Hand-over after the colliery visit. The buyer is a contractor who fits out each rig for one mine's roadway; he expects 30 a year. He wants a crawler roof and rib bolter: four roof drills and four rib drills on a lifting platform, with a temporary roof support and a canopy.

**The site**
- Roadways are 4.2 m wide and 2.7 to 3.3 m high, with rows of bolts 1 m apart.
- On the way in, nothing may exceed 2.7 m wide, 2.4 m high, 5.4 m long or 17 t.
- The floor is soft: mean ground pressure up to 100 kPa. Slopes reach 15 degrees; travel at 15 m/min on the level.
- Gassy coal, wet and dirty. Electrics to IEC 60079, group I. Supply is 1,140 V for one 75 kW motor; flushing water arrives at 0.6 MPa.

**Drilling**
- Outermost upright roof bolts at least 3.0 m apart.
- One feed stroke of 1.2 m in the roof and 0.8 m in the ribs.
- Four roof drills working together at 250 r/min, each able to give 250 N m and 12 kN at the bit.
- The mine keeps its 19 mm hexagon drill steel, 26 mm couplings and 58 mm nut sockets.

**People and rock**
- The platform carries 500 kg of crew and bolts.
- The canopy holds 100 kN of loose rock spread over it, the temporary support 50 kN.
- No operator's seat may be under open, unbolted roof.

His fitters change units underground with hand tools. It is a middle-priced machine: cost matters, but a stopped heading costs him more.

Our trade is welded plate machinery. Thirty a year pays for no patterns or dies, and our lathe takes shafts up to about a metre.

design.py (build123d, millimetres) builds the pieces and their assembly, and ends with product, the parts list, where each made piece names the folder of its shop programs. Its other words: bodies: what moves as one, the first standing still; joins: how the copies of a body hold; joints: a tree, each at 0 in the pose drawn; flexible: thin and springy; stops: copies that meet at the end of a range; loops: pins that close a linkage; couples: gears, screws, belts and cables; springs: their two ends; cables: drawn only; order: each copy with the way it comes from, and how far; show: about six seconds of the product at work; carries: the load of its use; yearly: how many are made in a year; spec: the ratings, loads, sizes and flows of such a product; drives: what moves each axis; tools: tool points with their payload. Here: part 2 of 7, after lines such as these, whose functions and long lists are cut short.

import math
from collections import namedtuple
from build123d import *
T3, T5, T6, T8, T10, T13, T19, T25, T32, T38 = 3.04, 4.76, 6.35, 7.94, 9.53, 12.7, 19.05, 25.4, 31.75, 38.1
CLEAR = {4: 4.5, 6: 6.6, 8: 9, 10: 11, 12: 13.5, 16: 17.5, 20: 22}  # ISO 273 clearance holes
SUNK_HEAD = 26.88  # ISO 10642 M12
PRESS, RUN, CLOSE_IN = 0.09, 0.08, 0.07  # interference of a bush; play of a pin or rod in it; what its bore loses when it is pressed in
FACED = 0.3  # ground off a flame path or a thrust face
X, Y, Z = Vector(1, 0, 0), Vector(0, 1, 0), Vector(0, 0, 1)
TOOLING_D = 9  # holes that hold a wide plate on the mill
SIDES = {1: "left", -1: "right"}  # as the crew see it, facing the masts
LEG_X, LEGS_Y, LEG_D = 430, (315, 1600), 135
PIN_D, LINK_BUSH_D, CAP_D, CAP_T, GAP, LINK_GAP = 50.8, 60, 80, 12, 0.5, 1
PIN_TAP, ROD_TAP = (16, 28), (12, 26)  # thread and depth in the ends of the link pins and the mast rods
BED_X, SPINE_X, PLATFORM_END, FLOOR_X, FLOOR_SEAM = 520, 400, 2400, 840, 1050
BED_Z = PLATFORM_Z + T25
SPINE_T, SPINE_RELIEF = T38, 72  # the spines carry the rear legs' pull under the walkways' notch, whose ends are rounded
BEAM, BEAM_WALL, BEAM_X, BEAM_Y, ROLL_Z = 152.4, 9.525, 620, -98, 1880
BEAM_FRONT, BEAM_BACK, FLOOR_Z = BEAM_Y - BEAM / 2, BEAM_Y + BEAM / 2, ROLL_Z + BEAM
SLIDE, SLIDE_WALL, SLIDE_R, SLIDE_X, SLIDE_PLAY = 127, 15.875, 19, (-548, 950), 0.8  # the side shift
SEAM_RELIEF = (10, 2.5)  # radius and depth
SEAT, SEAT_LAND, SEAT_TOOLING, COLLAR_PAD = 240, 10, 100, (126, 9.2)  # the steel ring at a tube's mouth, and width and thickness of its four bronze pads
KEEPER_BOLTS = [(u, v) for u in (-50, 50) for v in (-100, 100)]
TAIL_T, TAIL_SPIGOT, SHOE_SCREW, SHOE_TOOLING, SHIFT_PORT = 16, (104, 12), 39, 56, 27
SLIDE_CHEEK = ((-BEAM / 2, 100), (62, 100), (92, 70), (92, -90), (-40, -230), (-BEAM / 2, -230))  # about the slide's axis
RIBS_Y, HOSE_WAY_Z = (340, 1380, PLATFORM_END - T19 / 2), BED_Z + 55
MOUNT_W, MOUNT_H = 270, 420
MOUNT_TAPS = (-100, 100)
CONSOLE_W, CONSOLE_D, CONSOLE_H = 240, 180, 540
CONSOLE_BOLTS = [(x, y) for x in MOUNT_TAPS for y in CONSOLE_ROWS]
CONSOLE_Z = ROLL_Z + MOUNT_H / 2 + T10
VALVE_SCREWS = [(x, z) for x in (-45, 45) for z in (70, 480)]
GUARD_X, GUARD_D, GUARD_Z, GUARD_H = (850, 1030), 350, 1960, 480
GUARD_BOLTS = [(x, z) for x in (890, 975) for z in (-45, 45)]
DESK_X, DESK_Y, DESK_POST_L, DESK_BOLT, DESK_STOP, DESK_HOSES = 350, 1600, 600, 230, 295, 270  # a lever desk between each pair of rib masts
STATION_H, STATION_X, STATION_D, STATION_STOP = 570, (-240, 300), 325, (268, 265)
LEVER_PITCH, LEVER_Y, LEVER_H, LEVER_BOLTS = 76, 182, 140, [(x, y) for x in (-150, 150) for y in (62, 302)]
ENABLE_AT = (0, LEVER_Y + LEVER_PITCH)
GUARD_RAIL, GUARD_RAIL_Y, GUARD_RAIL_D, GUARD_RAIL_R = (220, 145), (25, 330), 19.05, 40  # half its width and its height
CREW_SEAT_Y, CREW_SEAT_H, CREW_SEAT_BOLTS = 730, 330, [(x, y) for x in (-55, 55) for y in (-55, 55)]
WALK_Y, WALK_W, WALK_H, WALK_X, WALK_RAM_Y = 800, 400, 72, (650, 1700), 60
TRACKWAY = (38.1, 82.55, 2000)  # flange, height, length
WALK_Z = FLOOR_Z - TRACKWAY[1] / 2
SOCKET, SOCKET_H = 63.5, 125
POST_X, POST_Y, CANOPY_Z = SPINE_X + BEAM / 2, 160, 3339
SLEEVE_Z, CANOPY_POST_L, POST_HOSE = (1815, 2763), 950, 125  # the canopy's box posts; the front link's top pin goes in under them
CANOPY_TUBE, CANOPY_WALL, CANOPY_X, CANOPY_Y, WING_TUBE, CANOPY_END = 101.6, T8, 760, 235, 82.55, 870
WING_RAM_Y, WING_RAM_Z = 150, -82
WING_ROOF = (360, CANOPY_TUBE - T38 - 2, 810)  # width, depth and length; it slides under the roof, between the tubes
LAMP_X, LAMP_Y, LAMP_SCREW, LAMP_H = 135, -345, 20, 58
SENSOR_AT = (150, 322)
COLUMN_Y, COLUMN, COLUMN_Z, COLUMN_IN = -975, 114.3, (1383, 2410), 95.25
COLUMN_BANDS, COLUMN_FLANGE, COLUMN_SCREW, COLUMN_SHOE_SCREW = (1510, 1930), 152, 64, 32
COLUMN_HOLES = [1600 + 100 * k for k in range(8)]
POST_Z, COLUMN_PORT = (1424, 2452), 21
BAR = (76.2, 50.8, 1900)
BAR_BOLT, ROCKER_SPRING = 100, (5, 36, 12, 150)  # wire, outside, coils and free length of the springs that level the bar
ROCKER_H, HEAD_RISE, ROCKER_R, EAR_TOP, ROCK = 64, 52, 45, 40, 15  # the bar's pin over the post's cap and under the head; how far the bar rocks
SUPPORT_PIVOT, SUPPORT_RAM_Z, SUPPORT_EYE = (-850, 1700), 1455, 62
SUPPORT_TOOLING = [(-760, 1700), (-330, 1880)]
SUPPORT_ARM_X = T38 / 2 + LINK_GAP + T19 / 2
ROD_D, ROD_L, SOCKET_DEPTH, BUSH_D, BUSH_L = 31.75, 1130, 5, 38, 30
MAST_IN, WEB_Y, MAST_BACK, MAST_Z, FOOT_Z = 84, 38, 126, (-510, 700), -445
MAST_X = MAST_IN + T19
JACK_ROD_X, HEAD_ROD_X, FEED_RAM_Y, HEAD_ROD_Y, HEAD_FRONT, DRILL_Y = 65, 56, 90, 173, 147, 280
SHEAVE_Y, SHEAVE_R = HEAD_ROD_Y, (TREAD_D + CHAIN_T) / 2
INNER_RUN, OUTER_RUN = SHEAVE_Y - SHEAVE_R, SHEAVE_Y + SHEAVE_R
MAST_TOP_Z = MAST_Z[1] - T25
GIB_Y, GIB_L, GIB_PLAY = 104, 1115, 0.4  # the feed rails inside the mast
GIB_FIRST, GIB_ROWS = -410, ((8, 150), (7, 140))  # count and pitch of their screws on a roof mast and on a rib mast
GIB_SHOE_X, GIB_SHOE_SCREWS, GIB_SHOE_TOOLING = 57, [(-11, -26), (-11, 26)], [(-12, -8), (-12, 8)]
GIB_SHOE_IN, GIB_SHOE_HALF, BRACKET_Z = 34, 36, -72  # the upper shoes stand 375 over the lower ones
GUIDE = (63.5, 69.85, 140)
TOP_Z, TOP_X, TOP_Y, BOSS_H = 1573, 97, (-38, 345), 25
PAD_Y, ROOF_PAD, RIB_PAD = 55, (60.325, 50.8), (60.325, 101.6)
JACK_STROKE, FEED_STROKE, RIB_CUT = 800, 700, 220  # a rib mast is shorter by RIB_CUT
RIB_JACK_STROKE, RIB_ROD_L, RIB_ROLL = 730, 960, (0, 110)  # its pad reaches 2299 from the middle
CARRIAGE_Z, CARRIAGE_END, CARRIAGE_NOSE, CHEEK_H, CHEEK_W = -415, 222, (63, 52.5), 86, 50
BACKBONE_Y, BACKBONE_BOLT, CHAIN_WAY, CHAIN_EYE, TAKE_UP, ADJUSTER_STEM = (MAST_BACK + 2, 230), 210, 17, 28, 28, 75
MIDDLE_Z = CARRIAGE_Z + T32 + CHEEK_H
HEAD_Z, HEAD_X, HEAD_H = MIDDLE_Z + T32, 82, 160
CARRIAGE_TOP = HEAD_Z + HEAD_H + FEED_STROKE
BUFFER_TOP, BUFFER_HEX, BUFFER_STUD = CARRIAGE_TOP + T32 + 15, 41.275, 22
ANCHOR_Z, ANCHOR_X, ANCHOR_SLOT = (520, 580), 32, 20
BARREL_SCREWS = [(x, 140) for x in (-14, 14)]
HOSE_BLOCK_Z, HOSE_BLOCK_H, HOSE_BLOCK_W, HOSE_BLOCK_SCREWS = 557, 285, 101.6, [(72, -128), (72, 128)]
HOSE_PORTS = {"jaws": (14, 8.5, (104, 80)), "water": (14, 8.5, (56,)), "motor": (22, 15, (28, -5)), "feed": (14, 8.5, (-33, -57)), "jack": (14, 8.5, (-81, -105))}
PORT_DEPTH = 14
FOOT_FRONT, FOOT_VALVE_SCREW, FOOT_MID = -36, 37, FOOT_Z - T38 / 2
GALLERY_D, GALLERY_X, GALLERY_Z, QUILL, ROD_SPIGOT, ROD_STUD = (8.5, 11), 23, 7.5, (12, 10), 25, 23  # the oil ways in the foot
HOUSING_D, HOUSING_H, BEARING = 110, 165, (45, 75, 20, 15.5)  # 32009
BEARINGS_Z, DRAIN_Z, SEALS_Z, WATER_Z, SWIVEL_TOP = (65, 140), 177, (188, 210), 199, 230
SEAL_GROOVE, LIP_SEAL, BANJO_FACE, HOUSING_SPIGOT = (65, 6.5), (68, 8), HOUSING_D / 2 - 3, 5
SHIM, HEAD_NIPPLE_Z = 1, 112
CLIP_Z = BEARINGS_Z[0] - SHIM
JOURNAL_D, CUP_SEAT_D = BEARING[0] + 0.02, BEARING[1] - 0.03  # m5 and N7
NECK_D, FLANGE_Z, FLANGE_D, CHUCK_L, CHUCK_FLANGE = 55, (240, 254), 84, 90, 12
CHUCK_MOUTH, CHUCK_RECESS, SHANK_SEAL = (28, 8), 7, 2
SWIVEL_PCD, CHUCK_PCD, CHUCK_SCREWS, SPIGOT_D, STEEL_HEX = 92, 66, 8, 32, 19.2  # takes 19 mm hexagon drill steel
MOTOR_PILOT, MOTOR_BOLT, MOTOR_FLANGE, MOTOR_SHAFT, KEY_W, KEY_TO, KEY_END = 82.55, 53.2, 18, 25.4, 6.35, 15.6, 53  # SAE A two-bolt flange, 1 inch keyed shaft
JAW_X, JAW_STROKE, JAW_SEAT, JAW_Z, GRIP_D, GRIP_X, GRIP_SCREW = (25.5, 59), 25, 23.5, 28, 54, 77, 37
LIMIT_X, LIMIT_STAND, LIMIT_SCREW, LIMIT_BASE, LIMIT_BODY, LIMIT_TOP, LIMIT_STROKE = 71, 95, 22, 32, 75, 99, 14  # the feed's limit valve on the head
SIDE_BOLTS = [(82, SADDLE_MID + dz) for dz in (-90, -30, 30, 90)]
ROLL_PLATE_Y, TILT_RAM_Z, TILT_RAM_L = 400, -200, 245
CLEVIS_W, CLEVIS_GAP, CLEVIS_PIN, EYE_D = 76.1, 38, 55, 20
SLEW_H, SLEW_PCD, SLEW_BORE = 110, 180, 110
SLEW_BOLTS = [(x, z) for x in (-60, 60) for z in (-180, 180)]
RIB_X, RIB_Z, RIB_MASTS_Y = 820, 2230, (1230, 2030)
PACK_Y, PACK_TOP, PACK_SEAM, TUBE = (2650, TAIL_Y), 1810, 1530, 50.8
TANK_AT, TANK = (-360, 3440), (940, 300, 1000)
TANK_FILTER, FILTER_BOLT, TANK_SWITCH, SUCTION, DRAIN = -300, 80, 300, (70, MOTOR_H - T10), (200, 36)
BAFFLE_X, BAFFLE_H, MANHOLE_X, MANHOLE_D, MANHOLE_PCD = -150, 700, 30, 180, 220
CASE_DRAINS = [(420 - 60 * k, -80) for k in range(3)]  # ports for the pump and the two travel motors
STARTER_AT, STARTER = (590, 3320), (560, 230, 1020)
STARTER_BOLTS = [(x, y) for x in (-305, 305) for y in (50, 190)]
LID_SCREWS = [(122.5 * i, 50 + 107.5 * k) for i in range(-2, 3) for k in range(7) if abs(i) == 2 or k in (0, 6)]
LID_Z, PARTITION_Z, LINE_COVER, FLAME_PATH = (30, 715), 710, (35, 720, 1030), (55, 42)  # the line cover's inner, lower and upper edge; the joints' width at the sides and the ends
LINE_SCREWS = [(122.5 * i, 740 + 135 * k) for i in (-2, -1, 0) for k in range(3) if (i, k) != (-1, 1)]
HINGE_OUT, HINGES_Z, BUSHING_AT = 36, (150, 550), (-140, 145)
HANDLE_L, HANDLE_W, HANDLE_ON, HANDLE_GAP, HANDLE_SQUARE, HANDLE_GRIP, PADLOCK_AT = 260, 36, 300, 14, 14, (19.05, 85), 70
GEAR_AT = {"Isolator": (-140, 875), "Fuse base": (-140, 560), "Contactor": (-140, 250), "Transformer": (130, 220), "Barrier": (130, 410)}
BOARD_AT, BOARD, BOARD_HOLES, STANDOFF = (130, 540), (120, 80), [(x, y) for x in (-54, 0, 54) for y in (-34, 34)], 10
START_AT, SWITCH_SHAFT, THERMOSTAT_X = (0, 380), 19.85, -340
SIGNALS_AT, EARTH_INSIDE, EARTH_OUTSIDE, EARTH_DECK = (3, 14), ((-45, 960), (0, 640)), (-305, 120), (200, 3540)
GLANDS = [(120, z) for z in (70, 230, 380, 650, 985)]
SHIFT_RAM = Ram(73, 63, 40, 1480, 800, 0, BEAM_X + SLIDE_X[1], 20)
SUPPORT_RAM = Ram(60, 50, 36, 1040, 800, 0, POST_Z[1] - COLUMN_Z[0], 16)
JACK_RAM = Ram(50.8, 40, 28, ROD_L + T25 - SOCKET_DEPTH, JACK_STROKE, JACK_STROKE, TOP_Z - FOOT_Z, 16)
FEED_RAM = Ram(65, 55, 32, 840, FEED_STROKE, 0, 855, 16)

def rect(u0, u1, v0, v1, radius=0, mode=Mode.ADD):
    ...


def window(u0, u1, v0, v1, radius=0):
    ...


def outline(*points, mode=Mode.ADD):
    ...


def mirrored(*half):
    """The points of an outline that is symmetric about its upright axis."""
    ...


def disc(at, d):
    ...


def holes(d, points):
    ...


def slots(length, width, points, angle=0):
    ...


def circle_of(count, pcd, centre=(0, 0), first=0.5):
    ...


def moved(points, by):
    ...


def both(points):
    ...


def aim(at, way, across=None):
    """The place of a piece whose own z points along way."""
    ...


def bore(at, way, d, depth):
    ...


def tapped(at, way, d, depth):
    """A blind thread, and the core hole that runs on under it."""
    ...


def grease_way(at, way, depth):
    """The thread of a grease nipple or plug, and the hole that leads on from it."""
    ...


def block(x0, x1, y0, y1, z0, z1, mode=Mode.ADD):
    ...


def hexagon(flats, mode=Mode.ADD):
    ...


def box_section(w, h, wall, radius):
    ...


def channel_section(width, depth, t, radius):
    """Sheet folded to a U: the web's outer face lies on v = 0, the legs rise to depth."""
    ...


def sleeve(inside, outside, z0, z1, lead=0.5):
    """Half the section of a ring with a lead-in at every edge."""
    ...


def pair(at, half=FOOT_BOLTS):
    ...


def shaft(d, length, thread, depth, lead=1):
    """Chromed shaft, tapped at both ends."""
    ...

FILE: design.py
def make_tank_lid():
    with BuildPart() as part:
        with BuildSketch():
            rect(-TANK[0] / 2 - 10, TANK[0] / 2 + 10, -TANK[1] / 2 - 10, TANK[1] / 2 + 10, 10)
            holes(102, [(TANK_FILTER, 0)])
            holes(12, pair((TANK_FILTER, 0), FILTER_BOLT))
            holes(16, [(TANK_SWITCH, 0)])
            holes(22, CASE_DRAINS)
            holes(MANHOLE_D, [(MANHOLE_X, 0)])
            holes(10, circle_of(6, MANHOLE_PCD, (MANHOLE_X, 0)))
        extrude(amount=T19)
    return part.part


def make_starter_base():
    w, d, _ = STARTER
    with BuildPart() as part:
        with BuildSketch():
            rect(-w / 2 - 45, w / 2 + 45, 0, d)
            holes(CLEAR[12], STARTER_BOLTS)
            holes(8, [EARTH_OUTSIDE])
        extrude(amount=T13)
    return part.part


def make_starter_side():
    _, d, h = STARTER
    with BuildPart() as part:
        with BuildSketch(Plane.YZ):
            rect(0, d, T13, T13 + h)
            holes(32, GLANDS)
        extrude(amount=T19 / 2, both=True)
    return part.part


def make_starter_top():
    w, d, _ = STARTER
    with BuildPart() as part:
        with BuildSketch():
            rect(-w / 2, w / 2, 0, d)
        extrude(amount=T13)
    return part.part


def make_starter_back():
    w, _, h = STARTER
    with BuildPart() as part:
        with BuildSketch(Plane.XZ):
            rect(T19 - w / 2, w / 2 - T19, T13, T13 + h)
        extrude(amount=-T25)
        for x, z in [p for at in GEAR_AT.values() for p in pair(at)] + list(EARTH_INSIDE):
            tapped((x, T25, z), -Y, 8, 14)
        for x, z in moved(BOARD_HOLES, BOARD_AT):
            tapped((x, T25, z), -Y, 4, 10)
    return part.part


def make_starter_partition():
    """Shuts the supply's terminals and the isolator off in a flameproof chamber of their own."""
    w, d, _ = STARTER
    with BuildPart() as part:
        with BuildSketch():
            rect(T19 - w / 2, w / 2 - T19, T25, d)
            holes(32, [BUSHING_AT])
        extrude(amount=T19)
    return part.part


def make_starter_flange():
    """Its face is the flame path of both chambers; no hole leads past it."""
    (w, _, h), (side, end) = STARTER, FLAME_PATH
    with BuildPart() as part:
        with BuildSketch(Plane.XZ):
            rect(-w / 2, w / 2, 0, h + 2 * T13)
            for edge, low, high in ((w / 2, *LID_Z), LINE_COVER):
                window(side - w / 2, edge - side, low + end, high - end, 25)
        extrude(amount=FACED - T32)
        for x, z in LID_SCREWS + LINE_SCREWS:
            tapped((x, T32 - FACED, z), -Y, 12, 19)
    return part.part


def make_starter_lid():
    """At the test pressure of 1 MPa it has 100 MPa, and each screw 16 kN. With its screws out it swings on two hinges; all behind it is dead when the isolator is off."""
    w = STARTER[0]
    with BuildPart() as part:
        with BuildSketch(Plane.XZ):
            rect(-w / 2, w / 2, *LID_Z)
            holes(16, [START_AT])
            holes(32, moved([SIGNALS_AT], BOARD_AT))
            holes(CLEAR[12], LID_SCREWS)
        extrude(amount=FACED - T32)
    return part.part


def make_hinge_lug():
    """The pin's play lets the lid close flat on its flame path."""
    with BuildPart() as part:
        with BuildSketch():
            Circle(24)
            outline((0, -20), (HINGE_OUT, 4), (HINGE_OUT, 28), (0, 20))
            holes(EYE_D + GAP, [(0, 0)])
        extrude(amount=T19 / 2, both=True)
    return part.part


def make_line_cover():
    with BuildPart() as part:
        with BuildSketch(Plane.XZ):
            rect(-STARTER[0] / 2, *LINE_COVER)
            holes(SWITCH_SHAFT + 0.15, [GEAR_AT["Isolator"]])
            holes(CLEAR[12], LINE_SCREWS)
        extrude(amount=FACED - T32)
    return part.part


def make_isolator_handle():
    """The interlock: unless it is off, its grip stands before the lid and keeps it shut; and it can't be turned on past the edge of an open lid."""
    with BuildPart() as part:
        with BuildSketch():
            Circle(26)
            rect(0, HANDLE_L + HANDLE_W / 2, -HANDLE_W / 2, HANDLE_W / 2, 12)
            Rectangle(HANDLE_SQUARE + 0.2, HANDLE_SQUARE + 0.2, mode=Mode.SUBTRACT)
            holes(10, [(PADLOCK_AT, 0)])
            holes(HANDLE_GRIP[0] + 0.3, [(HANDLE_L, 0)])
        extrude(amount=T10)
    return part.part


def make_handle_grip():
    with BuildPart() as part:
        with BuildSketch():
            Circle(HANDLE_GRIP[0] / 2)
        extrude(amount=HANDLE_GRIP[1])
    return part.part


def make_lock_lug():
    """The handle lies against it when off, and a padlock goes through both."""
    with BuildPart() as part:
        with BuildSketch(Plane.XZ):
            rect(-18, 18, 0, 52, 3)
            holes(10, [(0, 36)])
        extrude(amount=T10 / 2, both=True)
    return part.part


def make_relay_board():
    with BuildPart() as part:
        with BuildSketch():
            Rectangle(*BOARD)
            holes(4.3, BOARD_HOLES)
        extrude(amount=1.6)
    return part.part


# ================================================================ platform
def make_platform_bed():
    with BuildPart() as part:
        with BuildSketch():
            rect(-BED_X, BED_X, BEAM_BACK, PLATFORM_END)
            holes(CLEAR[20], both([(LEG_X, y) for y in LEGS_Y]))
            for s in SIDES:
                window(s * SPINE_X, s * (BED_X + 50), POST_Y - BEAM / 2 - GAP, POST_Y + BEAM / 2 + GAP, 10)
            slots(480, 260, [(0, 1750)])  # hoses come up here
        extrude(amount=T25)
    return part.part


def make_spine():
    half = WALK_W / 2 + GAP + T5
    with BuildPart() as part:
        with BuildSketch(Plane.YZ):
            rect(BEAM_BACK, PLATFORM_END, BED_Z, FLOOR_Z)
            window(WALK_Y - half, WALK_Y + half, FLOOR_Z - TRACKWAY[1], FLOOR_Z + 10)
            slots(2 * half + SPINE_RELIEF, SPINE_RELIEF, [(WALK_Y, FLOOR_Z - TRACKWAY[1] + SPINE_RELIEF / 2)])  # its round ends clear the channels' corners and stay free of weld
            slots(140, 80, [(y, 1950) for y in (1700, 2150)])  # hose ways
        extrude(amount=SPINE_T / 2, both=True)
    return part.part


def make_platform_rib():
    with BuildPart() as part:
        with BuildSketch(Plane.XZ):
            rect(SPINE_T - SPINE_X, SPINE_X - SPINE_T, BED_Z, FLOOR_Z)
            slots(260, 80, both([(190, HOSE_WAY_Z)]))  # hose ways
        extrude(amount=T19 / 2, both=True)
    return part.part


def make_outrigger():
    with BuildPart() as part:
        with BuildSketch(Plane.XZ):
            rect(SPINE_X, GUARD_X[1], BED_Z, FLOOR_Z)
            holes(CLEAR[12], moved(GUARD_BOLTS, (0, GUARD_Z)))
            slots(160, 70, [(700, 1950)])
        extrude(amount=T19 / 2, both=True)
    return part.part


def make_front_floor():
    with BuildPart() as part:
        with BuildSketch():
            rect(-FLOOR_X, FLOOR_X, BEAM_BACK - 40, FLOOR_SEAM)
            with Locations(*both([(POST_X, POST_Y)])):
                RectangleRounded(BEAM + 2 * GAP, BEAM + 2 * GAP, 16, mode=Mode.SUBTRACT)
            slots(90, 30, both([(POST_X + POST_HOSE, POST_Y)]), 90)  # hoses to the posts
            for s in SIDES:  # clears the beam's ends and the slide cheeks
                window(s * (BEAM_X - 5), s * (FLOOR_X + 50), BEAM_FRONT, BEAM_Y + SEAT / 2 + SEAT_LAND + 5, 5)
            holes(10, both(moved(CREW_SEAT_BOLTS, (POST_X, CREW_SEAT_Y))))
            holes(45, both([(LEG_X, LEGS_Y[0])]))  # reaches the leg's bolt
            slots(200, 160, both([(180, 130)]))  # hoses to the consoles; the bridge between them ties the roof support's arms back
        extrude(amount=T10)
    return part.part


def make_rear_floor():
    with BuildPart() as part:
        with BuildSketch():
            rect(-SPINE_X, SPINE_X, FLOOR_SEAM, PLATFORM_END)
            slots(120, 45, both([(DESK_HOSES, DESK_Y)]), 90)  # pilot lines and cables to the desks
        extrude(amount=T10)
    return part.part


def make_desk_post():
    with BuildPart() as part:
        with BuildSketch():
            box_section(TUBE, TUBE, T8, 12)
        extrude(amount=DESK_POST_L)
    return part.part


def make_desk_plate():
    with BuildPart() as part:
        with BuildSketch():
            rect(-55, 55, -DESK_BOLT - 30, DESK_STOP + 35, 20)
            holes(12, [(0, s * DESK_BOLT) for s in SIDES])
            holes(16, [(0, DESK_STOP)])
        extrude(amount=T13)
    return part.part


def make_rib_stand():
    with BuildPart() as part:
        with BuildSketch(Plane.XZ):
            outline((SPINE_X, BED_Z), (BED_X + 100, BED_Z), (RIB_X + 100, RIB_Z - 75), (RIB_X - 75, RIB_Z + 100), (SPINE_X, FLOOR_Z))
            disc((RIB_X, RIB_Z), 254)
            holes(SLEW_BORE, [(RIB_X, RIB_Z)])
            holes(CLEAR[16], circle_of(8, SLEW_PCD, (RIB_X, RIB_Z)))
        extrude(amount=T38 / 2, both=True)
    return part.part


def make_beam_tube():
    with BuildPart() as part:
        with BuildSketch(Plane.YZ):
            box_section(BEAM, BEAM, BEAM_WALL, 16)
        extrude(amount=BEAM_X, both=True)
    return part.part


def make_beam_end():
    """Its upper half lets one slide tube out; its lower half anchors the other one's cylinder, whose two ports lie behind the small holes."""
    mouth, half = BEAM / 2 - BEAM_WALL, SEAT / 2 + SEAT_LAND
    with BuildPart() as part:
        with BuildSketch(Plane.YZ):
            rect(-half, half, -BEAM, BEAM / 2 + half, 10)
            window(-mouth, mouth, BEAM / 2 - mouth, BEAM / 2 + mouth, 6.5)
            holes(CLEAR[20], [(0, -BEAM / 2)])
            holes(CLEAR[12], both([(SHIFT_PORT, -BEAM / 2)]))
        extrude(amount=T19 / 2, both=True)
    return part.part


def make_slide_tube():
    """Right out and drilling it bears 38 kN m and a twist of 18, 195 MPa; 245 MPa when the feed's buffer presses on the roof."""
    with BuildPart() as part:
        with BuildSketch(Plane.YZ.offset(SLIDE_X[0])):
            box_section(SLIDE, SLIDE, SLIDE_WALL, SLIDE_R)
        extrude(amount=SLIDE_X[1] - SLIDE_X[0])
    return part.part


def square_plate(size, radius, t, centre, screw=0, screw_d=0):
    """A square end plate or guide with a hole in its middle and one toward each corner."""
    with BuildPart() as part:
        with BuildSketch():
            rect(-size / 2, size / 2, -size / 2, size / 2, radius)
            holes(centre, [(0, 0)])
            if screw:
                holes(screw_d, square(screw))
        extrude(amount=t)
    return part.part


def square(half):
    return [(x, y) for x in (-half, half) for y in (-half, half)]


def make_slide_tail():
    """Its square spigot takes the shoe's load and twist: 83 kN in the side shift, 75 in a canopy post."""
    size, radius = TAIL_SPIGOT
    with BuildPart() as part:
        with BuildSketch():
            Rectangle(SLIDE, SLIDE)
        extrude(amount=TAIL_T)
        with BuildSketch(Plane.XY.offset(TAIL_T)):
            RectangleRounded(size, size, radius)
        extrude(amount=T38)
        bore((0, 0, 0), Z, SHIFT_RAM.barrel + 4, TAIL_T + T38)
        for x, y in square(SHOE_SCREW):
            tapped((x, y, TAIL_T + T38), -Z, 10, 17)
    return part.part


def tube_shoe(inside, radius, ram, screw, thread):
    """Shoes and collars are milled to the tube as measured, to leave SLIDE_PLAY; the notch passes the tube's seam."""
    half = (inside - SLIDE_PLAY) / 2
    with BuildPart() as part:
        add(square_plate(2 * half, radius, T19, ram.barrel + 2, screw, CLEAR[thread]))
        bore((0, half + SEAM_RELIEF[0] - SEAM_RELIEF[1], 0), Z, 2 * SEAM_RELIEF[0], T19)
    return part.part


def make_slide_shoe():
    """Milled to the tube as measured; the notch passes the tube's seam."""
    size, (seat, radius), (relief, depth) = BEAM - 2 * BEAM_WALL - SLIDE_PLAY, TAIL_SPIGOT, SEAM_RELIEF
    with BuildPart() as part:
        with BuildSketch():
            RectangleRounded(size, size, 8)
            RectangleRounded(seat + RUN, seat + RUN, radius, mode=Mode.SUBTRACT)
            holes(2 * relief, [(0, size / 2 + relief - depth)])
            holes(TOOLING_D, square(SHOE_TOOLING))
        extrude(amount=T38)
    return part.part


def make_shoe_keeper():
    return square_plate(SLIDE, 16, T6, SHIFT_RAM.barrel + 4, SHOE_SCREW, CLEAR[10])


def make_slide_cap():
    """With the slide cheek it carries the mount plate, on four open fillets of 10, each 330 long: 30 MPa at every hole."""
    with BuildPart() as part:
        with BuildSketch(Plane.YZ):
            outline(*SLIDE_CHEEK)
            holes(CLEAR[20], [(0, 0)])
        extrude(amount=T19)
    return part.part


def make_slide_cheek():
    with BuildPart() as part:
        with BuildSketch(Plane.YZ):
            outline(*SLIDE_CHEEK)
            RectangleRounded(SLIDE + 0.1, SLIDE + 0.1, SLIDE_R, mode=Mode.SUBTRACT)  # dressed to its tube
        extrude(amount=T19)
    return part.part


def make_collar_seat():
    """Backs four pads. Two of them bear 122 kN and the twist of a side shift that is right out, one the 75 kN of a canopy post."""
    inside = SLIDE + SLIDE_PLAY + 2 * COLLAR_PAD[1]
    with BuildPart() as part:
        with BuildSketch():
            RectangleRounded(SEAT, SEAT, 20)
            RectangleRounded(inside, inside, 10, mode=Mode.SUBTRACT)
            holes(10, KEEPER_BOLTS)
            holes(TOOLING_D, square(SEAT_TOOLING))
        extrude(amount=T38)
    return part.part


def make_collar_pad():
    """Ground to the tube as measured. It is only squeezed: 20 MPa, and 105 at its edge under the whole twist."""
    width, t = COLLAR_PAD
    with BuildPart() as part:
        with BuildSketch():
            Rectangle(width, T38)
        extrude(amount=t)
    return part.part


def make_pad_keeper():
    with BuildPart() as part:
        with BuildSketch():
            RectangleRounded(SEAT - 60, SEAT - 6, 12)
            RectangleRounded(SLIDE + 4, SLIDE + 4, 3, mode=Mode.SUBTRACT)
            holes(CLEAR[10], KEEPER_BOLTS)
        extrude(amount=T6)
    return part.part


def make_mount_plate():
    with BuildPart() as part:
        with BuildSketch(Plane.XZ):
            Rectangle(MOUNT_W, MOUNT_H)
            holes(CLEAR[16], SLEW_BOLTS)
        extrude(amount=T25 / 2, both=True)
        for x in MOUNT_TAPS:
            tapped((x, 0, MOUNT_H / 2), -Z, 10, 20)
    return part.part


def make_console_base():
    with BuildPart() as part:
        with BuildSketch():
            rect(-CONSOLE_W / 2 - 6, CONSOLE_W / 2 + 6, -6, CONSOLE_D, 8)
            holes(CLEAR[10], CONSOLE_BOLTS)
        extrude(amount=T10)
    return part.part


def make_console_shell():
    with BuildPart() as part:
        with BuildSketch():
            channel_section(CONSOLE_W, CONSOLE_D, T3, 4)
        extrude(amount=CONSOLE_H)
        with BuildSketch(Plane.XZ):
            with Locations(*[(0, 150 + 62 * k) for k in range(5)]):
                SlotOverall(90, 16)
            with Locations(*VALVE_SCREWS):
                Circle(CLEAR[8] / 2)
        extrude(amount=-T3, mode=Mode.SUBTRACT)
        with BuildSketch(Plane.YZ):
            with Locations(*[(CONSOLE_D / 2, 270 + 70 * k) for k in range(4)]):
                SlotOverall(90, 16)
            rect(30, 150, 50, 210, 15)
        extrude(amount=CONSOLE_W, both=True, mode=Mode.SUBTRACT)
    return part.part


def make_console_lid():
    with BuildPart() as part:
        with BuildSketch():
            rect(-CONSOLE_W / 2 - 6, CONSOLE_W / 2 + 6, -6, CONSOLE_D + 6, 8)
        extrude(amount=T5)
    return part.part


def make_console_stand():
    """A socket passes between a console's two stands to the slew drive's upper bolts."""
    with BuildPart() as part:
        with BuildSketch(Plane.YZ):
            rect(-25, 25, FLOOR_Z + 2 * T10 - CONSOLE_Z, 0)
        extrude(amount=T25 / 2, both=True)
        tapped((0, 0, 0), -Z, 10, 20)
    return part.part


def make_lever_desk():
    with BuildPart() as part:
        with BuildSketch():
            rect(*STATION_X, 0, STATION_D, 20)
            holes(10, LEVER_BOLTS)
            holes(16, [ENABLE_AT, STATION_STOP])
            holes(45, [(LEG_X - POST_X, LEGS_Y[0] - POST_Y - BEAM / 2)])  # reaches the leg's bolt
        extrude(amount=T13 / 2, both=True)
    return part.part


def make_guard_rail():
    """Stands round the levers and higher than their knobs."""
    (x, z), (front, back) = GUARD_RAIL, GUARD_RAIL_Y
    with BuildPart() as part:
        with BuildLine():
            FilletPolyline((-x, front, 0), (-x, front, z), (-x, back, z), (x, back, z), (x, front, z), (x, front, 0), radius=GUARD_RAIL_R)
        with BuildSketch():
            disc((-x, front), GUARD_RAIL_D)
        sweep()
    return part.part


def make_guard_shell():
    """Its web faces outboard: x runs fore and aft from its middle, y inboard."""
    depth = GUARD_X[1] - GUARD_X[0]
    with BuildPart() as part:
        with BuildSketch():
            channel_section(GUARD_D, depth, T3, 4)
        extrude(amount=GUARD_H / 2, both=True)
        with BuildSketch(Plane.XZ):
            with Locations(*[(80 * i + 40 * (k % 2) - 100, 30 * k) for i in range(3) for k in range(-6, 7)]):
                SlotOverall(50, 18)
        extrude(amount=-T3, mode=Mode.SUBTRACT)
        with BuildSketch(Plane.YZ):
            rect(75, depth - 12, -160, 160, 10)
        extrude(amount=-GUARD_D, mode=Mode.SUBTRACT)
        for x, z in GUARD_BOLTS:
            bore((0, GUARD_X[1] - x, z), X, CLEAR[12], GUARD_D)
    return part.part


def make_guard_lid():
    with BuildPart() as part:
        with BuildSketch():
            rect(*GUARD_X, 0, GUARD_D, 7)
        extrude(amount=T6 / 2, both=True)
    return part.part


def make_walkway_channel():
    w, h, length = TRACKWAY
    with BuildPart() as part:
        with BuildSketch(Plane.YZ):
            rect(-h / 2, h / 2, 0, w)
            window(T5 - h / 2, h / 2 - T5, T5, 2 * w)
        extrude(amount=length / 2, both=True)
    return part.part


def make_walkway_anchor():
    with BuildPart() as part:
        with BuildSketch(Plane.YZ):
            rect(-150, 150, BED_Z, FLOOR_Z)
            holes(CLEAR[16], both([(WALK_RAM_Y, WALK_Z - 3)]))
        extrude(amount=T19 / 2, both=True)
    return part.part


def make_walkway():
    """Its tread lies on y = 0, its length runs along z."""
    length = WALK_X[1] - WALK_X[0]
    with BuildPart() as part:
        with BuildSketch():
            channel_section(WALK_W, WALK_H, T5, 6)
        extrude(amount=length)
        with BuildSketch(Plane.XZ):
            with Locations(*[(x, 125 + 100 * k) for x in (-110, 0, 110) for k in range(9)]):
                SlotOverall(60, 12)  # drains
        extrude(amount=-T5, mode=Mode.SUBTRACT)
    return part.part


def make_walkway_end():
    with BuildPart() as part:
        with BuildSketch(Plane.YZ):
            rect(-WALK_W / 2 - 6, WALK_W / 2 + 6, -WALK_H / 2, WALK_H / 2, 5)
            holes(CLEAR[16], [(WALK_RAM_Y, -3)])
        extrude(amount=T13)
    return part.part


def make_rail_socket():
    with BuildPart() as part:
        with BuildSketch():
            box_section(SOCKET, SOCKET, T5, 8)
        extrude(amount=SOCKET_H)
        for s in SIDES:  # for the pin of a handrail
            bore((0, s * SOCKET / 2, 0.7 * SOCKET_H), -s * Y, 18, T5)
    return part.part


# ================================================================ canopy: y from the posts, z from the middle of its tubes
def make_canopy_sleeve():
    with BuildPart() as part:
        with BuildSketch():
            box_section(BEAM, BEAM, BEAM_WALL, 16)
        extrude(amount=SLEEVE_Z[1] - SLEEVE_Z[0])
    return part.part


def make_sleeve_base():
    """The cylinder's two ports lie over its small holes."""
    with BuildPart() as part:
        add(square_plate(BEAM, 16, T19, CLEAR[20]))
        for s in SIDES:
            bore((0, s * SHIFT_PORT, 0), Z, CLEAR[12], T19)
    return part.part


def make_sleeve_flange():
    mouth, half = BEAM / 2 - BEAM_WALL, SEAT / 2 - 3 * SEAT_LAND
    with BuildPart() as part:
        with BuildSketch():
            rect(-half, half, -half, half, 12)
            window(-mouth, mouth, -mouth, mouth, 6.5)
        extrude(amount=T19)
    return part.part


def make_canopy_post():
    """Takes the moment of rock on the canopy's front edge, 15 kN m and 100 MPa, or 5 kN m of rock spread over all of it; the cylinder inside it only pushes."""
    with BuildPart() as part:
        with BuildSketch():
            box_section(SLIDE, SLIDE, BEAM_WALL, 16)
        extrude(amount=CANOPY_POST_L)
    return part.part


def make_canopy_tube():
    with BuildPart() as part:
        with BuildSketch(Plane.YZ):
            box_section(CANOPY_TUBE, CANOPY_TUBE, CANOPY_WALL, 16)
        extrude(amount=CANOPY_X, both=True)
    return part.part


def make_canopy_beam():
    half = CANOPY_Y - CANOPY_TUBE / 2
    with BuildPart() as part:
        with BuildSketch():
            rect(-110, 110, -half, half)
            holes(CLEAR[20], [(0, 0)])
        extrude(amount=T38)
    return part.part


def make_canopy_roof():
    with BuildPart() as part:
        with BuildSketch():
            rect(-CANOPY_X, CANOPY_X, -300, 500, 10)  # covers the rear levers, and ends 115 past the last row of bolts
            for x in (-LAMP_X, LAMP_X):
                rect(x - 45, x + 45, LAMP_Y - 25, -250, 10)
            holes(CLEAR[8], both(pair((LAMP_X, LAMP_Y), LAMP_SCREW)))
            holes(50, both([(POST_X, 0)]))
            holes(CLEAR[8], pair(SENSOR_AT, LAMP_SCREW))
        extrude(amount=T10)
    return part.part


def make_canopy_anchor():
    half = CANOPY_Y - CANOPY_TUBE / 2
    with BuildPart() as part:
        with BuildSketch(Plane.YZ):
            rect(-half, half, WING_RAM_Z - 30, CANOPY_TUBE / 2)
            holes(CLEAR[16], both([(WING_RAM_Y, WING_RAM_Z)]))
        extrude(amount=T19 / 2, both=True)
    return part.part


def make_wing_tube():
    with BuildPart() as part:
        with BuildSketch(Plane.YZ.offset(20)):
            box_section(WING_TUBE, WING_TUBE, BEAM_WALL, 16)
        extrude(amount=CANOPY_END - 20)
    return part.part


def make_wing_end():
    with BuildPart() as part:
        with BuildSketch(Plane.YZ):
            outline(*mirrored((WING_RAM_Y + 25, WING_RAM_Z - 30), (225, -55), (300, -55), (300, CANOPY_TUBE / 2)))
            for s in SIDES:
                rect(s * 240, s * 300, -110, 0, 20)
            holes(29, both([(270, -80)]))  # the roof mesh is hooked on here
            holes(CLEAR[16], [(WING_RAM_Y, WING_RAM_Z)])
        extrude(amount=T19)
    return part.part


def make_wing_roof():
    """Its top lies on y = 0, its length runs along z; run right out, it still laps 250 under the roof."""
    width, depth, length = WING_ROOF
    with BuildPart() as part:
        with BuildSketch():
            channel_section(width, depth, T6, 10)
        extrude(amount=length)
    return part.part


# ================================================================ temporary roof support
SUPPORT_LEG_Y = COLUMN_Y + COLUMN / 2 + 2 * CLEVIS_PIN + TILT_RAM_L
LUG_R = 55
COLUMN_STOP = COLUMN_Y + COLUMN / 2 + 11  # the back of the column's lower band


def make_support_arm():
    """Its nose meets the column's lower band and stops the column upright, so that rock can't tip it forward against its cylinder."""
    y, z = SUPPORT_PIVOT
    with BuildPart() as part:
        with BuildSketch(Plane.YZ):
            outline((BEAM_FRONT, ROLL_Z - BEAM + 10), (BEAM_FRONT, FLOOR_Z - 10), (-280, FLOOR_Z - 10), (-560, z + 90), (y, z + SUPPORT_EYE), (y, z - SUPPORT_EYE), (COLUMN_STOP, 1550), (COLUMN_STOP, 1500), (y + 60, 1500), (y + 105, 1545), (SUPPORT_LEG_Y, 1545),
                    (SUPPORT_LEG_Y, SUPPORT_RAM_Z - 30), (SUPPORT_LEG_Y + 70, SUPPORT_RAM_Z - 30), (-400, 1640))
            disc((y, z), 2 * SUPPORT_EYE)
            holes(PIN_D + 0.04, [(y, z)])
            holes(TOOLING_D, SUPPORT_TOOLING)
        extrude(amount=T19 / 2, both=True)
    return part.part


def make_support_spacer():
    with BuildPart() as part:
        with BuildSketch():
            rect(T19 / 2 - SUPPORT_ARM_X, SUPPORT_ARM_X - T19 / 2, -760, SUPPORT_LEG_Y)
        extrude(amount=T13)
    return part.part


def make_column_tube():
    with BuildPart() as part:
        with BuildSketch(Plane.XY.offset(COLUMN_Z[0])):
            box_section(COLUMN, COLUMN, T6, 18)
        extrude(amount=COLUMN_Z[1] - COLUMN_Z[0])
        for z in COLUMN_HOLES:  # the post is greased through them
            for s in SIDES:
                bore((s * COLUMN / 2, 0, z), -s * X, 10, T6)
    return part.part


def make_column_base():
    """The cylinder's two ports lie over its small holes."""
    with BuildPart() as part:
        add(square_plate(COLUMN + 12, 22, T13, CLEAR[16]))
        for x, y in pair((0, 0), COLUMN_PORT):
            bore((x, y, 0), Z, CLEAR[10], T13)
    return part.part


def square_ring(size, radius, inside, inside_radius, t, screw_d=0):
    with BuildPart() as part:
        with BuildSketch():
            rect(-size / 2, size / 2, -size / 2, size / 2, radius)
            window(-inside / 2, inside / 2, -inside / 2, inside / 2, inside_radius)
            if screw_d:
                holes(screw_d, square(COLUMN_SCREW))
        extrude(amount=t)
    return part.part


def make_column_band():
    with BuildPart() as part:
        add(square_ring(COLUMN + 22, 28, COLUMN + 0.1, 18, T10))
        block(-2, 2, 0, COLUMN, 0, T10, Mode.SUBTRACT)  # lets it spring over the tube
    return part.part


def make_column_flange():
    return square_ring(COLUMN_FLANGE, 12, COLUMN - 2 * T6, 11.65, T13, 8)


def make_column_collar():
    return square_ring(COLUMN_FLANGE, 12, COLUMN_IN + SLIDE_PLAY, 14, T19, CLEAR[8])


def make_column_lug():
    y, z = SUPPORT_PIVOT
    back = COLUMN_Y + COLUMN / 2
    with BuildPart() as part:
        with BuildSketch(Plane.YZ):
            outline((back, z - 90), (y + 22, z - 50), (y + 22, z + 50), (back, z + 90))
            disc((y, z), 2 * LUG_R)
            holes(LINK_BUSH_D, [(y, z)])
        extrude(amount=T38 / 2, both=True)
        grease_way((0, y + LUG_R, z), -Y, LUG_R)
    return part.part

def make_support_post():
    with BuildPart() as part:
        with BuildSketch(Plane.XY.offset(POST_Z[0])):
            box_section(COLUMN_IN, COLUMN_IN, T6, 14)
        extrude(amount=POST_Z[1] - POST_Z[0])
    return part.part


def make_post_tail():
    return square_plate(COLUMN_IN, 14, T10, SUPPORT_RAM.barrel + 4, COLUMN_SHOE_SCREW, 8)


def make_post_shoe():
    return tube_shoe(COLUMN - 2 * T6, 13, SUPPORT_RAM, COLUMN_SHOE_SCREW, 8)


def make_post_cap():
    with BuildPart() as part:
        with BuildSketch():
            rect(-BAR_BOLT - 30, BAR_BOLT + 30, -50, 50, 12)
            holes(CLEAR[16], [(0, 0)])
            holes(16, pair((0, 0), BAR_BOLT))
        extrude(amount=T19)
    return part.part


def make_post_ear():
    """The head stops on its upper corners."""
    half = (HEAD_RISE - EAR_TOP * math.cos(math.radians(ROCK))) / math.sin(math.radians(ROCK))
    with BuildPart() as part:
        with BuildSketch(Plane.XZ):
            rect(-half, half, -ROCKER_H, EAR_TOP)
            holes(PIN_D + 0.04, [(0, 0)])
        extrude(amount=T19 / 2, both=True)
    return part.part


def make_rocker_lug():
    with BuildPart() as part:
        with BuildSketch(Plane.XZ):
            rect(-ROCKER_R, ROCKER_R, 0, HEAD_RISE)
            Circle(ROCKER_R)
            holes(LINK_BUSH_D, [(0, 0)])
        extrude(amount=T38 / 2, both=True)
        grease_way((ROCKER_R, 0, 0), -X, ROCKER_R)
    return part.part


def make_rocker_spring():
    """Both its ends sit round a screw's head."""
    wire, outside, _, _ = ROCKER_SPRING
    return plain_ring(outside - 2 * wire, outside, ROCKER_H + HEAD_RISE)


def make_post_head():
    with BuildPart() as part:
        with BuildSketch():
            outline(*mirrored((70, -58), (220, -45), (220, 45), (70, 58)))
            holes(CLEAR[16], pair((0, 0), BAR_BOLT))
        extrude(amount=T19)
    return part.part


def make_support_bar():
    w, h, length = BAR
    with BuildPart() as part:
        with BuildSketch(Plane.YZ):
            rect(-w / 2, w / 2, 0, h)
        extrude(amount=length / 2, both=True)
        for x, y in pair((0, 0), BAR_BOLT):
            tapped((x, y, 0), Z, 16, 30)
    return part.part


# ================================================================ mast frame and top-plate jack
def mast_web(cut):
    with BuildPart() as part:
        with BuildSketch(Plane.XZ):
            rect(-MAST_IN, MAST_IN, FOOT_Z, MAST_Z[1] - cut)
        extrude(amount=T13 / 2, both=True)
    return part.part


def gib_screws(cut):
    count, pitch = GIB_ROWS[bool(cut)]
    return [(GIB_Y, GIB_FIRST + pitch * k) for k in range(count)]


def mast_side(cut, s):
    foot, top = MAST_Z[0], MAST_Z[1] - cut
    with BuildPart() as part:
        with BuildSketch(Plane.YZ):
            outline((WEB_Y, foot), (WEB_Y + 55, foot), (MAST_BACK, FOOT_Z - T38), (MAST_BACK, top), (WEB_Y, top))
            holes(16, SIDE_BOLTS)
            holes(12, moved(HOSE_BLOCK_SCREWS, (0, HOSE_BLOCK_Z - cut)))
            holes(CLEAR[10], [(FEED_RAM_Y, FOOT_MID + s * GALLERY_Z)])  # reaches the plug in the foot
        extrude(amount=T19 / 2, both=True)
        with Locations(*[aim((s * T19 / 2, y, z), s * X) for y, z in gib_screws(cut)]):
            CounterSinkHole(CLEAR[12] / 2, SUNK_HEAD / 2, T19, 90)
    return part.part


def make_mast_web():
    return mast_web(0)


def make_rib_mast_web():
    return mast_web(RIB_CUT)


def make_left_mast_side():
    return mast_side(0, 1)


def make_right_mast_side():
    return mast_side(0, -1)


def make_left_rib_mast_side():
    return mast_side(RIB_CUT, 1)


def make_right_rib_mast_side():
    return mast_side(RIB_CUT, -1)


def feed_rail(cut):
    with BuildPart() as part:
        with BuildSketch(Plane.XY.offset(FOOT_Z)):
            rect(-T19 / 2, T19 / 2, GIB_Y - T25 / 2, GIB_Y + T25 / 2)
        extrude(amount=GIB_L - cut)
        for y, z in gib_screws(cut):
            bore((-T19 / 2, y, z), X, 12, T19)
    return part.part


def make_feed_rail():
    return feed_rail(0)


def make_rib_feed_rail():
    return feed_rail(RIB_CUT)


def rod_sockets(points, z, way):
    for x, y in points:
        bore((x, y, z), way, ROD_D + RUN, SOCKET_DEPTH)


HEAD_RODS, JACK_RODS = both([(HEAD_ROD_X, HEAD_ROD_Y)]), both([(JACK_ROD_X, 0)])
RAM_RODS = [(0, 0), (0, FEED_RAM_Y)]
FOOT_PORTS = [(x, s * GALLERY_Z) for s in SIDES for x in (0, s * GALLERY_X)]
GALLERIES = ((GALLERY_D[0], -FOOT_FRONT), (GALLERY_D[1], FEED_RAM_Y + 4 - FOOT_FRONT))  # bore and length: to the jack's rod, and to the cross holes of the feed's


def make_mast_foot():
    """Four oil ways lead from the foot valve to the grooves of the two rods' spigots: at the upper level to extend, at the lower one to retract."""
    with BuildPart() as part:
        with BuildSketch():
            outline(*mirrored((50, FOOT_FRONT), (50, 12), (MAST_IN, 20), (MAST_IN, MAST_BACK)))  # a key passes it to the crosshead's screws
            holes(ROD_SPIGOT, RAM_RODS)
        extrude(amount=T38 / 2, both=True)
        for x, z in FOOT_PORTS:
            bore((x, FOOT_FRONT, z), Y, *QUILL)
            bore((x, FOOT_FRONT, z), Y, *GALLERIES[bool(x)])
            with Locations(aim((x, FOOT_FRONT + QUILL[1], z), Y)):
                Cone(QUILL[0] / 2 - 0.25, 1, 2.85, align=(Align.CENTER, Align.CENTER, Align.MIN), mode=Mode.SUBTRACT)
        for s in SIDES:
            grease_way((s * MAST_IN, FEED_RAM_Y, s * GALLERY_Z), -s * X, MAST_IN - 8)
            tapped((s * FOOT_VALVE_SCREW, FOOT_FRONT, 0), Y, 8, 16)
    return part.part


def make_mast_top():
    with BuildPart() as part:
        with BuildSketch():
            rect(-MAST_IN, MAST_IN, WEB_Y + T13, INNER_RUN + T19 / 2)
            holes(FEED_RAM.barrel + 4, [(0, FEED_RAM_Y)])
            window(-ANCHOR_SLOT, ANCHOR_SLOT, FEED_RAM_Y, DRILL_Y)
            for s in SIDES:  # the rails go in here
                window(s * CARRIAGE_NOSE[0], s * MAST_X, GIB_Y - 16, DRILL_Y, 5)
        extrude(amount=T25)
    return part.part


def make_chain_anchor():
    """Hangs from the mast's top, between the upper shoes; one chain is fixed over its bridge and one under it."""
    low, high = ANCHOR_Z
    with BuildPart() as part:
        with BuildSketch(Plane.XZ):
            rect(-ANCHOR_X, ANCHOR_X, low, MAST_TOP_Z)
            window(-ANCHOR_SLOT, ANCHOR_SLOT, high, MAST_Z[1], 5)
        extrude(amount=T19 / 2, both=True)
        bore((0, 0, low), Z, 12, high - low)
    return part.part


def make_guide_block():
    w, d, length = GUIDE
    with BuildPart() as part:
        with BuildSketch():
            rect(-w / 2, w / 2, WEB_Y - d, WEB_Y, 8)
            holes(BUSH_D, [(0, 0)])
        extrude(amount=length)
        grease_way((0, WEB_Y - d, length / 2), Y, d - WEB_Y)
    return part.part


def make_rod_bush():
    with BuildPart() as part:
        with BuildSketch(Plane.XZ):
            sleeve(ROD_D + RUN + CLOSE_IN, BUSH_D + PRESS, 0, BUSH_L)
        revolve(axis=Axis.Z)
    return part.part


def make_hose_block():
    """Each line passes straight through, with a port at both ends. A mast has one on each side, and is plumbed from its free side."""
    back = WEB_Y + HOSE_BLOCK_W
    with BuildPart() as part:
        with BuildSketch(Plane.YZ):
            rect(WEB_Y, back, -HOSE_BLOCK_H / 2, HOSE_BLOCK_H / 2)
            holes(CLEAR[12], HOSE_BLOCK_SCREWS)
        extrude(amount=T32 / 2, both=True)
        for port, way, levels in HOSE_PORTS.values():
            for z in levels:
                bore((0, WEB_Y, z), Y, way, HOSE_BLOCK_W)
                tapped((0, WEB_Y, z), Y, port, PORT_DEPTH)
                tapped((0, back, z), -Y, port, PORT_DEPTH)
    return part.part


HEAD_ROD_L = HEAD_H + FEED_STROKE + 2 * SOCKET_DEPTH


def make_mast_rod():
    return shaft(ROD_D, ROD_L, *ROD_TAP, lead=0)  # too long for the lathe: square ends


def make_rib_mast_rod():
    return shaft(ROD_D, RIB_ROD_L, *ROD_TAP)


def make_head_rod():
    return shaft(ROD_D, HEAD_ROD_L, *ROD_TAP)


def make_rib_head_rod():
    return shaft(ROD_D, HEAD_ROD_L - RIB_CUT, *ROD_TAP)


def make_crosshead():
    with BuildPart() as part:
        with BuildSketch():
            rect(-89, 89, -33, 33, 12)
            holes(JACK_RAM.barrel + 2, [(0, 0)])
            holes(CLEAR[12], JACK_RODS)
        extrude(amount=T25)
        rod_sockets(JACK_RODS, T25, -Z)
    return part.part


GRIP_SCREWS = [(GRIP_X, DRILL_Y + dy) for dy in (-GRIP_SCREW, GRIP_SCREW)]


def make_top_plate():
    with BuildPart() as part:
        with BuildSketch():
            rect(-TOP_X, TOP_X, *TOP_Y, 15)
            holes(60, [(0, DRILL_Y)])
            window(-48, 48, INNER_RUN - 13, OUTER_RUN + 11, 10)  # the top sheave rises through here
            holes(CLEAR[12], JACK_RODS)
            holes(CLEAR[16], [(0, 0)])
            holes(10, both(GRIP_SCREWS))
        extrude(amount=T32)
        for x, y in JACK_RODS:
            bore((x, y, T32), -Z, 20, 13)
        bore((0, 0, T32), -Z, 26, 17)
    return part.part


def make_rod_boss():
    with BuildPart() as part:
        with BuildSketch(Plane.XZ):
            sleeve(ROD_D + 0.3, 50, 0, BOSS_H, 1)
        revolve(axis=Axis.Z)
    return part.part


def make_roof_pad():
    """Meets the rock between the jack and the feed's buffer; at the full tilt of 10 degrees the plate's far edge is still clear."""
    with BuildPart() as part:
        with BuildSketch():
            Circle(ROOF_PAD[0] / 2)
        extrude(amount=ROOF_PAD[1])
    return part.part


def make_rib_pad():
    """Stands where a roof pad does, and is long enough to meet the rib before the plate's far edge with the mast 20 degrees below level."""
    with BuildPart() as part:
        with BuildSketch():
            Circle(RIB_PAD[0] / 2)
        extrude(amount=RIB_PAD[1])
    return part.part


def make_guide_jaw():
    """Open, two of them pass a nut socket of 58. At the end of their stroke they form a bush in which the steel, 22 over its corners, turns freely, and on which its coupling of 26 hangs."""
    touch = JAW_SEAT / 2 * math.sin(math.radians(45))
    with BuildPart() as part:
        with BuildSketch():
            rect(*JAW_X, -28, 28, 3)
            holes(JAW_SEAT, [(JAW_STROKE, 0)])
            outline((JAW_STROKE, -2 * touch), (JAW_STROKE + touch, -touch), (JAW_STROKE + touch, touch), (JAW_STROKE, 2 * touch), mode=Mode.SUBTRACT)
        extrude(amount=T38 / 2, both=True)
        tapped((JAW_X[1], 0, 0), -X, 10, 13)
    return part.part


# ================================================================ feed carriage
SHOE_BOLTS = moved(GIB_SHOE_SCREWS, (GIB_SHOE_X, GIB_Y))
CARRIAGE_FRONT = (CARRIAGE_NOSE, (CARRIAGE_NOSE[0], BACKBONE_Y[0]), (MAST_IN, BACKBONE_Y[0]))
CARRIAGE_REAR = ((MAST_IN, BACKBONE_Y[1]), (HEAD_ROD_X, BACKBONE_Y[1]), (40, CARRIAGE_END))


def outer_chain_way():
    window(-CHAIN_WAY, CHAIN_WAY, OUTER_RUN - 14, CARRIAGE_END + 20, 5)


def make_carriage_foot():
    with BuildPart() as part:
        with BuildSketch():
            outline(*mirrored(*CARRIAGE_FRONT, *CARRIAGE_REAR))
            holes(FEED_RAM.barrel + 2, [(0, FEED_RAM_Y)])
            holes(10, both(SHOE_BOLTS) + BARREL_SCREWS)
            holes(CLEAR[20], HEAD_RODS)  # reaches the rods' screws
        extrude(amount=T32)
    return part.part


def make_carriage_middle():
    with BuildPart() as part:
        with BuildSketch():
            outline(*mirrored(*CARRIAGE_FRONT, *CARRIAGE_REAR))
            holes(FEED_RAM.barrel + 2, [(0, FEED_RAM_Y)])
            window(-CHAIN_WAY, CHAIN_WAY, FEED_RAM_Y, INNER_RUN + 10, 5)
            outer_chain_way()
            holes(CLEAR[12], HEAD_RODS)
        extrude(amount=T32)
        rod_sockets(HEAD_RODS, T32, -Z)
    return part.part


def make_carriage_top():
    with BuildPart() as part:
        with BuildSketch():
            outline(*mirrored((MAST_IN, HEAD_FRONT), *CARRIAGE_REAR))
            outer_chain_way()
            holes(CLEAR[12], HEAD_RODS)
        extrude(amount=T32)
        rod_sockets(HEAD_RODS, 0, Z)
        for s in SIDES:
            tapped((s * MAST_IN, BACKBONE_BOLT, T32 / 2), -s * X, 12, 26)
    return part.part


def carriage_side(cut):
    """Two of them hold the head's rods upright against the drill's thrust."""
    top = CARRIAGE_TOP - cut + T32
    with BuildPart() as part:
        with BuildSketch(Plane.YZ):
            rect(*BACKBONE_Y, CARRIAGE_Z, top, 5)
            holes(CLEAR[12], [(BACKBONE_BOLT, top - T32 / 2)])
            holes(36, [(SHEAVE_Y, MIDDLE_Z - SHEAVE_R)])  # the low sheave's pin goes in here
        extrude(amount=T8 / 2, both=True)
    return part.part


def make_carriage_side():
    return carriage_side(0)


def make_rib_carriage_side():
    return carriage_side(RIB_CUT)


def make_shoe_bracket():
    """Reaches round a feed rail from a side of the carriage, and carries an upper shoe."""
    nose, front, back = CARRIAGE_NOSE[0], GIB_Y - GIB_SHOE_HALF - 2, HEAD_FRONT - 2
    with BuildPart() as part:
        with BuildSketch():
            outline((GIB_SHOE_IN, front), (nose, front), (nose, GIB_Y + 15), (MAST_IN - 2, GIB_Y + 15), (MAST_IN, BACKBONE_Y[0]), (MAST_IN, back), (GIB_SHOE_IN, back))
            holes(10, SHOE_BOLTS)
        extrude(amount=T25 / 2, both=True)
    return part.part


SHOE_NIPPLE = (MAST_IN - T19 / 2 - GIB_SHOE_X, GIB_SHOE_HALF, 0)


def make_carriage_shoe():
    """Its fork runs on a feed rail, its tips on the mast's side."""
    tip, half = MAST_IN - GIB_PLAY - GIB_SHOE_X, (T25 + GIB_PLAY) / 2
    with BuildPart() as part:
        with BuildSketch():
            rect(GIB_SHOE_IN - GIB_SHOE_X, tip, -GIB_SHOE_HALF, GIB_SHOE_HALF, 3)
            window(MAST_IN - T19 - GIB_SHOE_X - 7, tip + 20, -half, half, 7)
            holes(CLEAR[10], GIB_SHOE_SCREWS)
            holes(TOOLING_D, GIB_SHOE_TOOLING)
        extrude(amount=T19 / 2, both=True)
        grease_way(SHOE_NIPPLE, -Y, GIB_SHOE_HALF)
    return part.part


def make_feed_buffer():
    """Stands on the feed's barrel. With the jack less than half out it ends the feed before the limit valve does: under the roof pad, in line with the cylinder, so that no rod is bent."""
    with BuildPart() as part:
        with BuildSketch():
            hexagon(BUFFER_HEX)
        extrude(amount=BUFFER_TOP - FOOT_Z - FEED_RAM.reach)
        tapped((0, 0, 0), Z, 16, BUFFER_STUD + 3)
    return part.part


def make_sheave_cheek():
    with BuildPart() as part:
        with BuildSketch(Plane.YZ):
            rect(-CHEEK_W / 2, CHEEK_W / 2, -SHEAVE_R, CHEEK_H - SHEAVE_R)
            holes(EYE_D, [(0, 0)])
        extrude(amount=T19 / 2, both=True)
    return part.part


def make_clevis_pin():
    r, groove = EYE_D / 2 - 0.02, CLEVIS_W + 0.3
    with BuildPart() as part:
        with BuildSketch(Plane.XZ):
            outline((0, -5), (13, -5), (14, -4), (14, 0), (r, 0), (r, groove), (9.5, groove), (9.5, groove + 1.5), (r, groove + 1.5), (r, groove + 4), (r - 1, groove + 5), (0, groove + 5))
        revolve(axis=Axis.Z)
    return part.part


# ================================================================ drill head: z from the motor's flange
def head_plate(motor):
    with BuildPart() as part:
        with BuildSketch():
            outline(*mirrored((HEAD_X, HEAD_FRONT), (HEAD_X, DRILL_Y + 20), (40, DRILL_Y + 66)))
            holes(CLEAR[12], [(0, OUTER_RUN)])
            holes(BUSH_D, HEAD_RODS)
            holes(MOTOR_PILOT + 0.05 if motor else HOUSING_D + 0.1, [(0, DRILL_Y)])
            if motor:
                holes(12, both([(MOTOR_BOLT, DRILL_Y)]))
        extrude(amount=T32)
    return part.part


def make_motor_plate():
    return head_plate(motor=True)


def make_head_plate():
    return head_plate(motor=False)


def make_limit_stand():
    half = LIMIT_SCREW + 12
    with BuildPart() as part:
        with BuildSketch(Plane.YZ):
            outline((-half, 0), (14, 0), (half, LIMIT_STAND - 30), (half, LIMIT_STAND), (-half, LIMIT_STAND))
        extrude(amount=T19 / 2, both=True)
        for s in SIDES:
            tapped((0, s * LIMIT_SCREW, LIMIT_STAND), -Z, 8, 16)
    return part.part


def make_head_housing():
    """Its spigot stands in the bore that centres the motor; its seats are ground after welding."""
    seat, r, spigot, end = CUP_SEAT_D / 2, HOUSING_D / 2, MOTOR_PILOT / 2, T32 - HOUSING_SPIGOT
    low, high = BEARINGS_Z[0] + BEARING[2], BEARINGS_Z[1]
    with BuildPart() as part:
        with BuildSketch(Plane.XZ):
            outline((seat + 1, end), (spigot - 0.5, end), (spigot, end + 0.5), (spigot, T32), (r - 1, T32), (r, T32 + 1), (r, HOUSING_H), (seat + 1, HOUSING_H), (seat, HOUSING_H - 1), (seat, high),
                    (34, high), (34, low), (seat, low), (seat, end + 1))
        revolve(axis=Axis.Z)
        for x, y in circle_of(4, SWIVEL_PCD):
            tapped((x, y, HOUSING_H), -Z, 8, 18)
        grease_way((0, r, HEAD_NIPPLE_Z), -Y, r)
    return part.part


SWIVEL_GROOVES = [(z - SEAL_GROOVE[1] / 2, z + SEAL_GROOVE[1] / 2) for z in (DRAIN_Z, SEALS_Z[0], WATER_Z, SEALS_Z[1])]


def make_water_swivel():
    """From below: the bearings' lip seal, a drained groove, the water groove between its two rotary seals, and a lip seal against the cuttings."""
    r, inside, spigot, root = HOUSING_D / 2, NECK_D / 2 + 0.15, BEARING[1] / 2 - 0.05, SEAL_GROOVE[0] / 2
    seat, deep, low = LIP_SEAL[0] / 2, LIP_SEAL[1], HEAD_H + 2
    grooves = [p for z0, z1 in SWIVEL_GROOVES[::-1] for p in ((inside, z1), (root, z1), (root, z0), (inside, z0))]
    with BuildPart() as part:
        with BuildSketch(Plane.XZ):
            outline((inside, low + deep), (seat, low + deep), (seat, low + 0.5), (seat + 0.5, low), (spigot - 0.5, low), (spigot, low + 0.5), (spigot, HOUSING_H), (r, HOUSING_H), (r, SWIVEL_TOP - 1), (r - 1, SWIVEL_TOP),
                    (seat + 0.5, SWIVEL_TOP), (seat, SWIVEL_TOP - 0.5), (seat, SWIVEL_TOP - deep), (inside, SWIVEL_TOP - deep), *grooves)
        revolve(axis=Axis.Z)
        for x, y in circle_of(4, SWIVEL_PCD):
            bore((x, y, HOUSING_H), Z, CLEAR[8], SWIVEL_TOP - HOUSING_H)
        bore((0, BANJO_FACE, WATER_Z), Y, 24, r)  # a flat seat for the banjo's sealing ring
        tapped((0, BANJO_FACE, WATER_Z), -Y, 14, 12)
        bore((0, r, WATER_Z), -Y, 6, r - 20)
        for way in (X, -Y):
            bore(way * r + Z * DRAIN_Z, -way, 6, r - 20)
    return part.part


def make_spindle():
    seat, neck, top = JOURNAL_D / 2, NECK_D / 2, FLANGE_Z[1]
    clip, drive = CLIP_Z, MOTOR_SHAFT / 2 + 0.02
    with BuildPart() as part:
        with BuildSketch(Plane.XZ):
            outline((drive + 0.5, 10), (seat - 1, 10), (seat, 11), (seat, clip - 1.85), (21.25, clip - 1.85), (21.25, clip), (seat, clip), (seat, HEAD_H), (neck - 1, HEAD_H), (neck, HEAD_H + 2), (neck, FLANGE_Z[0]),
                    (FLANGE_D / 2, FLANGE_Z[0]), (FLANGE_D / 2, top), (SPIGOT_D / 2, top), (SPIGOT_D / 2, top - CHUCK_RECESS), (5, top - CHUCK_RECESS), (5, WATER_Z - 8), (0, WATER_Z - 8), (0, KEY_END + 5), (16.5, KEY_END + 5), (16.5, KEY_END), (drive, KEY_END), (drive, 10.5))
        revolve(axis=Axis.Z)
        block(0, KEY_TO, -KEY_W / 2, KEY_W / 2, 10, KEY_END, Mode.SUBTRACT)
        bore((0, neck, WATER_Z), -Y, 5, neck)
        for x, y in circle_of(CHUCK_SCREWS, CHUCK_PCD):
            bore((x, y, FLANGE_Z[0]), Z, 8, top - FLANGE_Z[0])
    return part.part


def make_chuck():
    spigot = SPIGOT_D / 2 - 0.03
    with BuildPart() as part:
        with BuildSketch(Plane.XZ):
            outline((0, -5), (spigot - 0.5, -5), (spigot, -4.5), (spigot, 0), (FLANGE_D / 2, 0), (FLANGE_D / 2, CHUCK_FLANGE), (22, CHUCK_FLANGE), (22, CHUCK_L - 7), (20, CHUCK_L - 5),
                    (CHUCK_MOUTH[0] / 2, CHUCK_L - 5), (9.5, CHUCK_L - 5 - CHUCK_MOUTH[1]), (0, CHUCK_L - 5 - CHUCK_MOUTH[1]))
        revolve(axis=Axis.Z)
        with BuildSketch(Plane.XY.offset(-5)):
            hexagon(STEEL_HEX)
        extrude(amount=CHUCK_L, mode=Mode.SUBTRACT)
        for x, y in circle_of(CHUCK_SCREWS, CHUCK_PCD):
            bore((x, y, 0), Z, CLEAR[8], CHUCK_FLANGE)
    return part.part
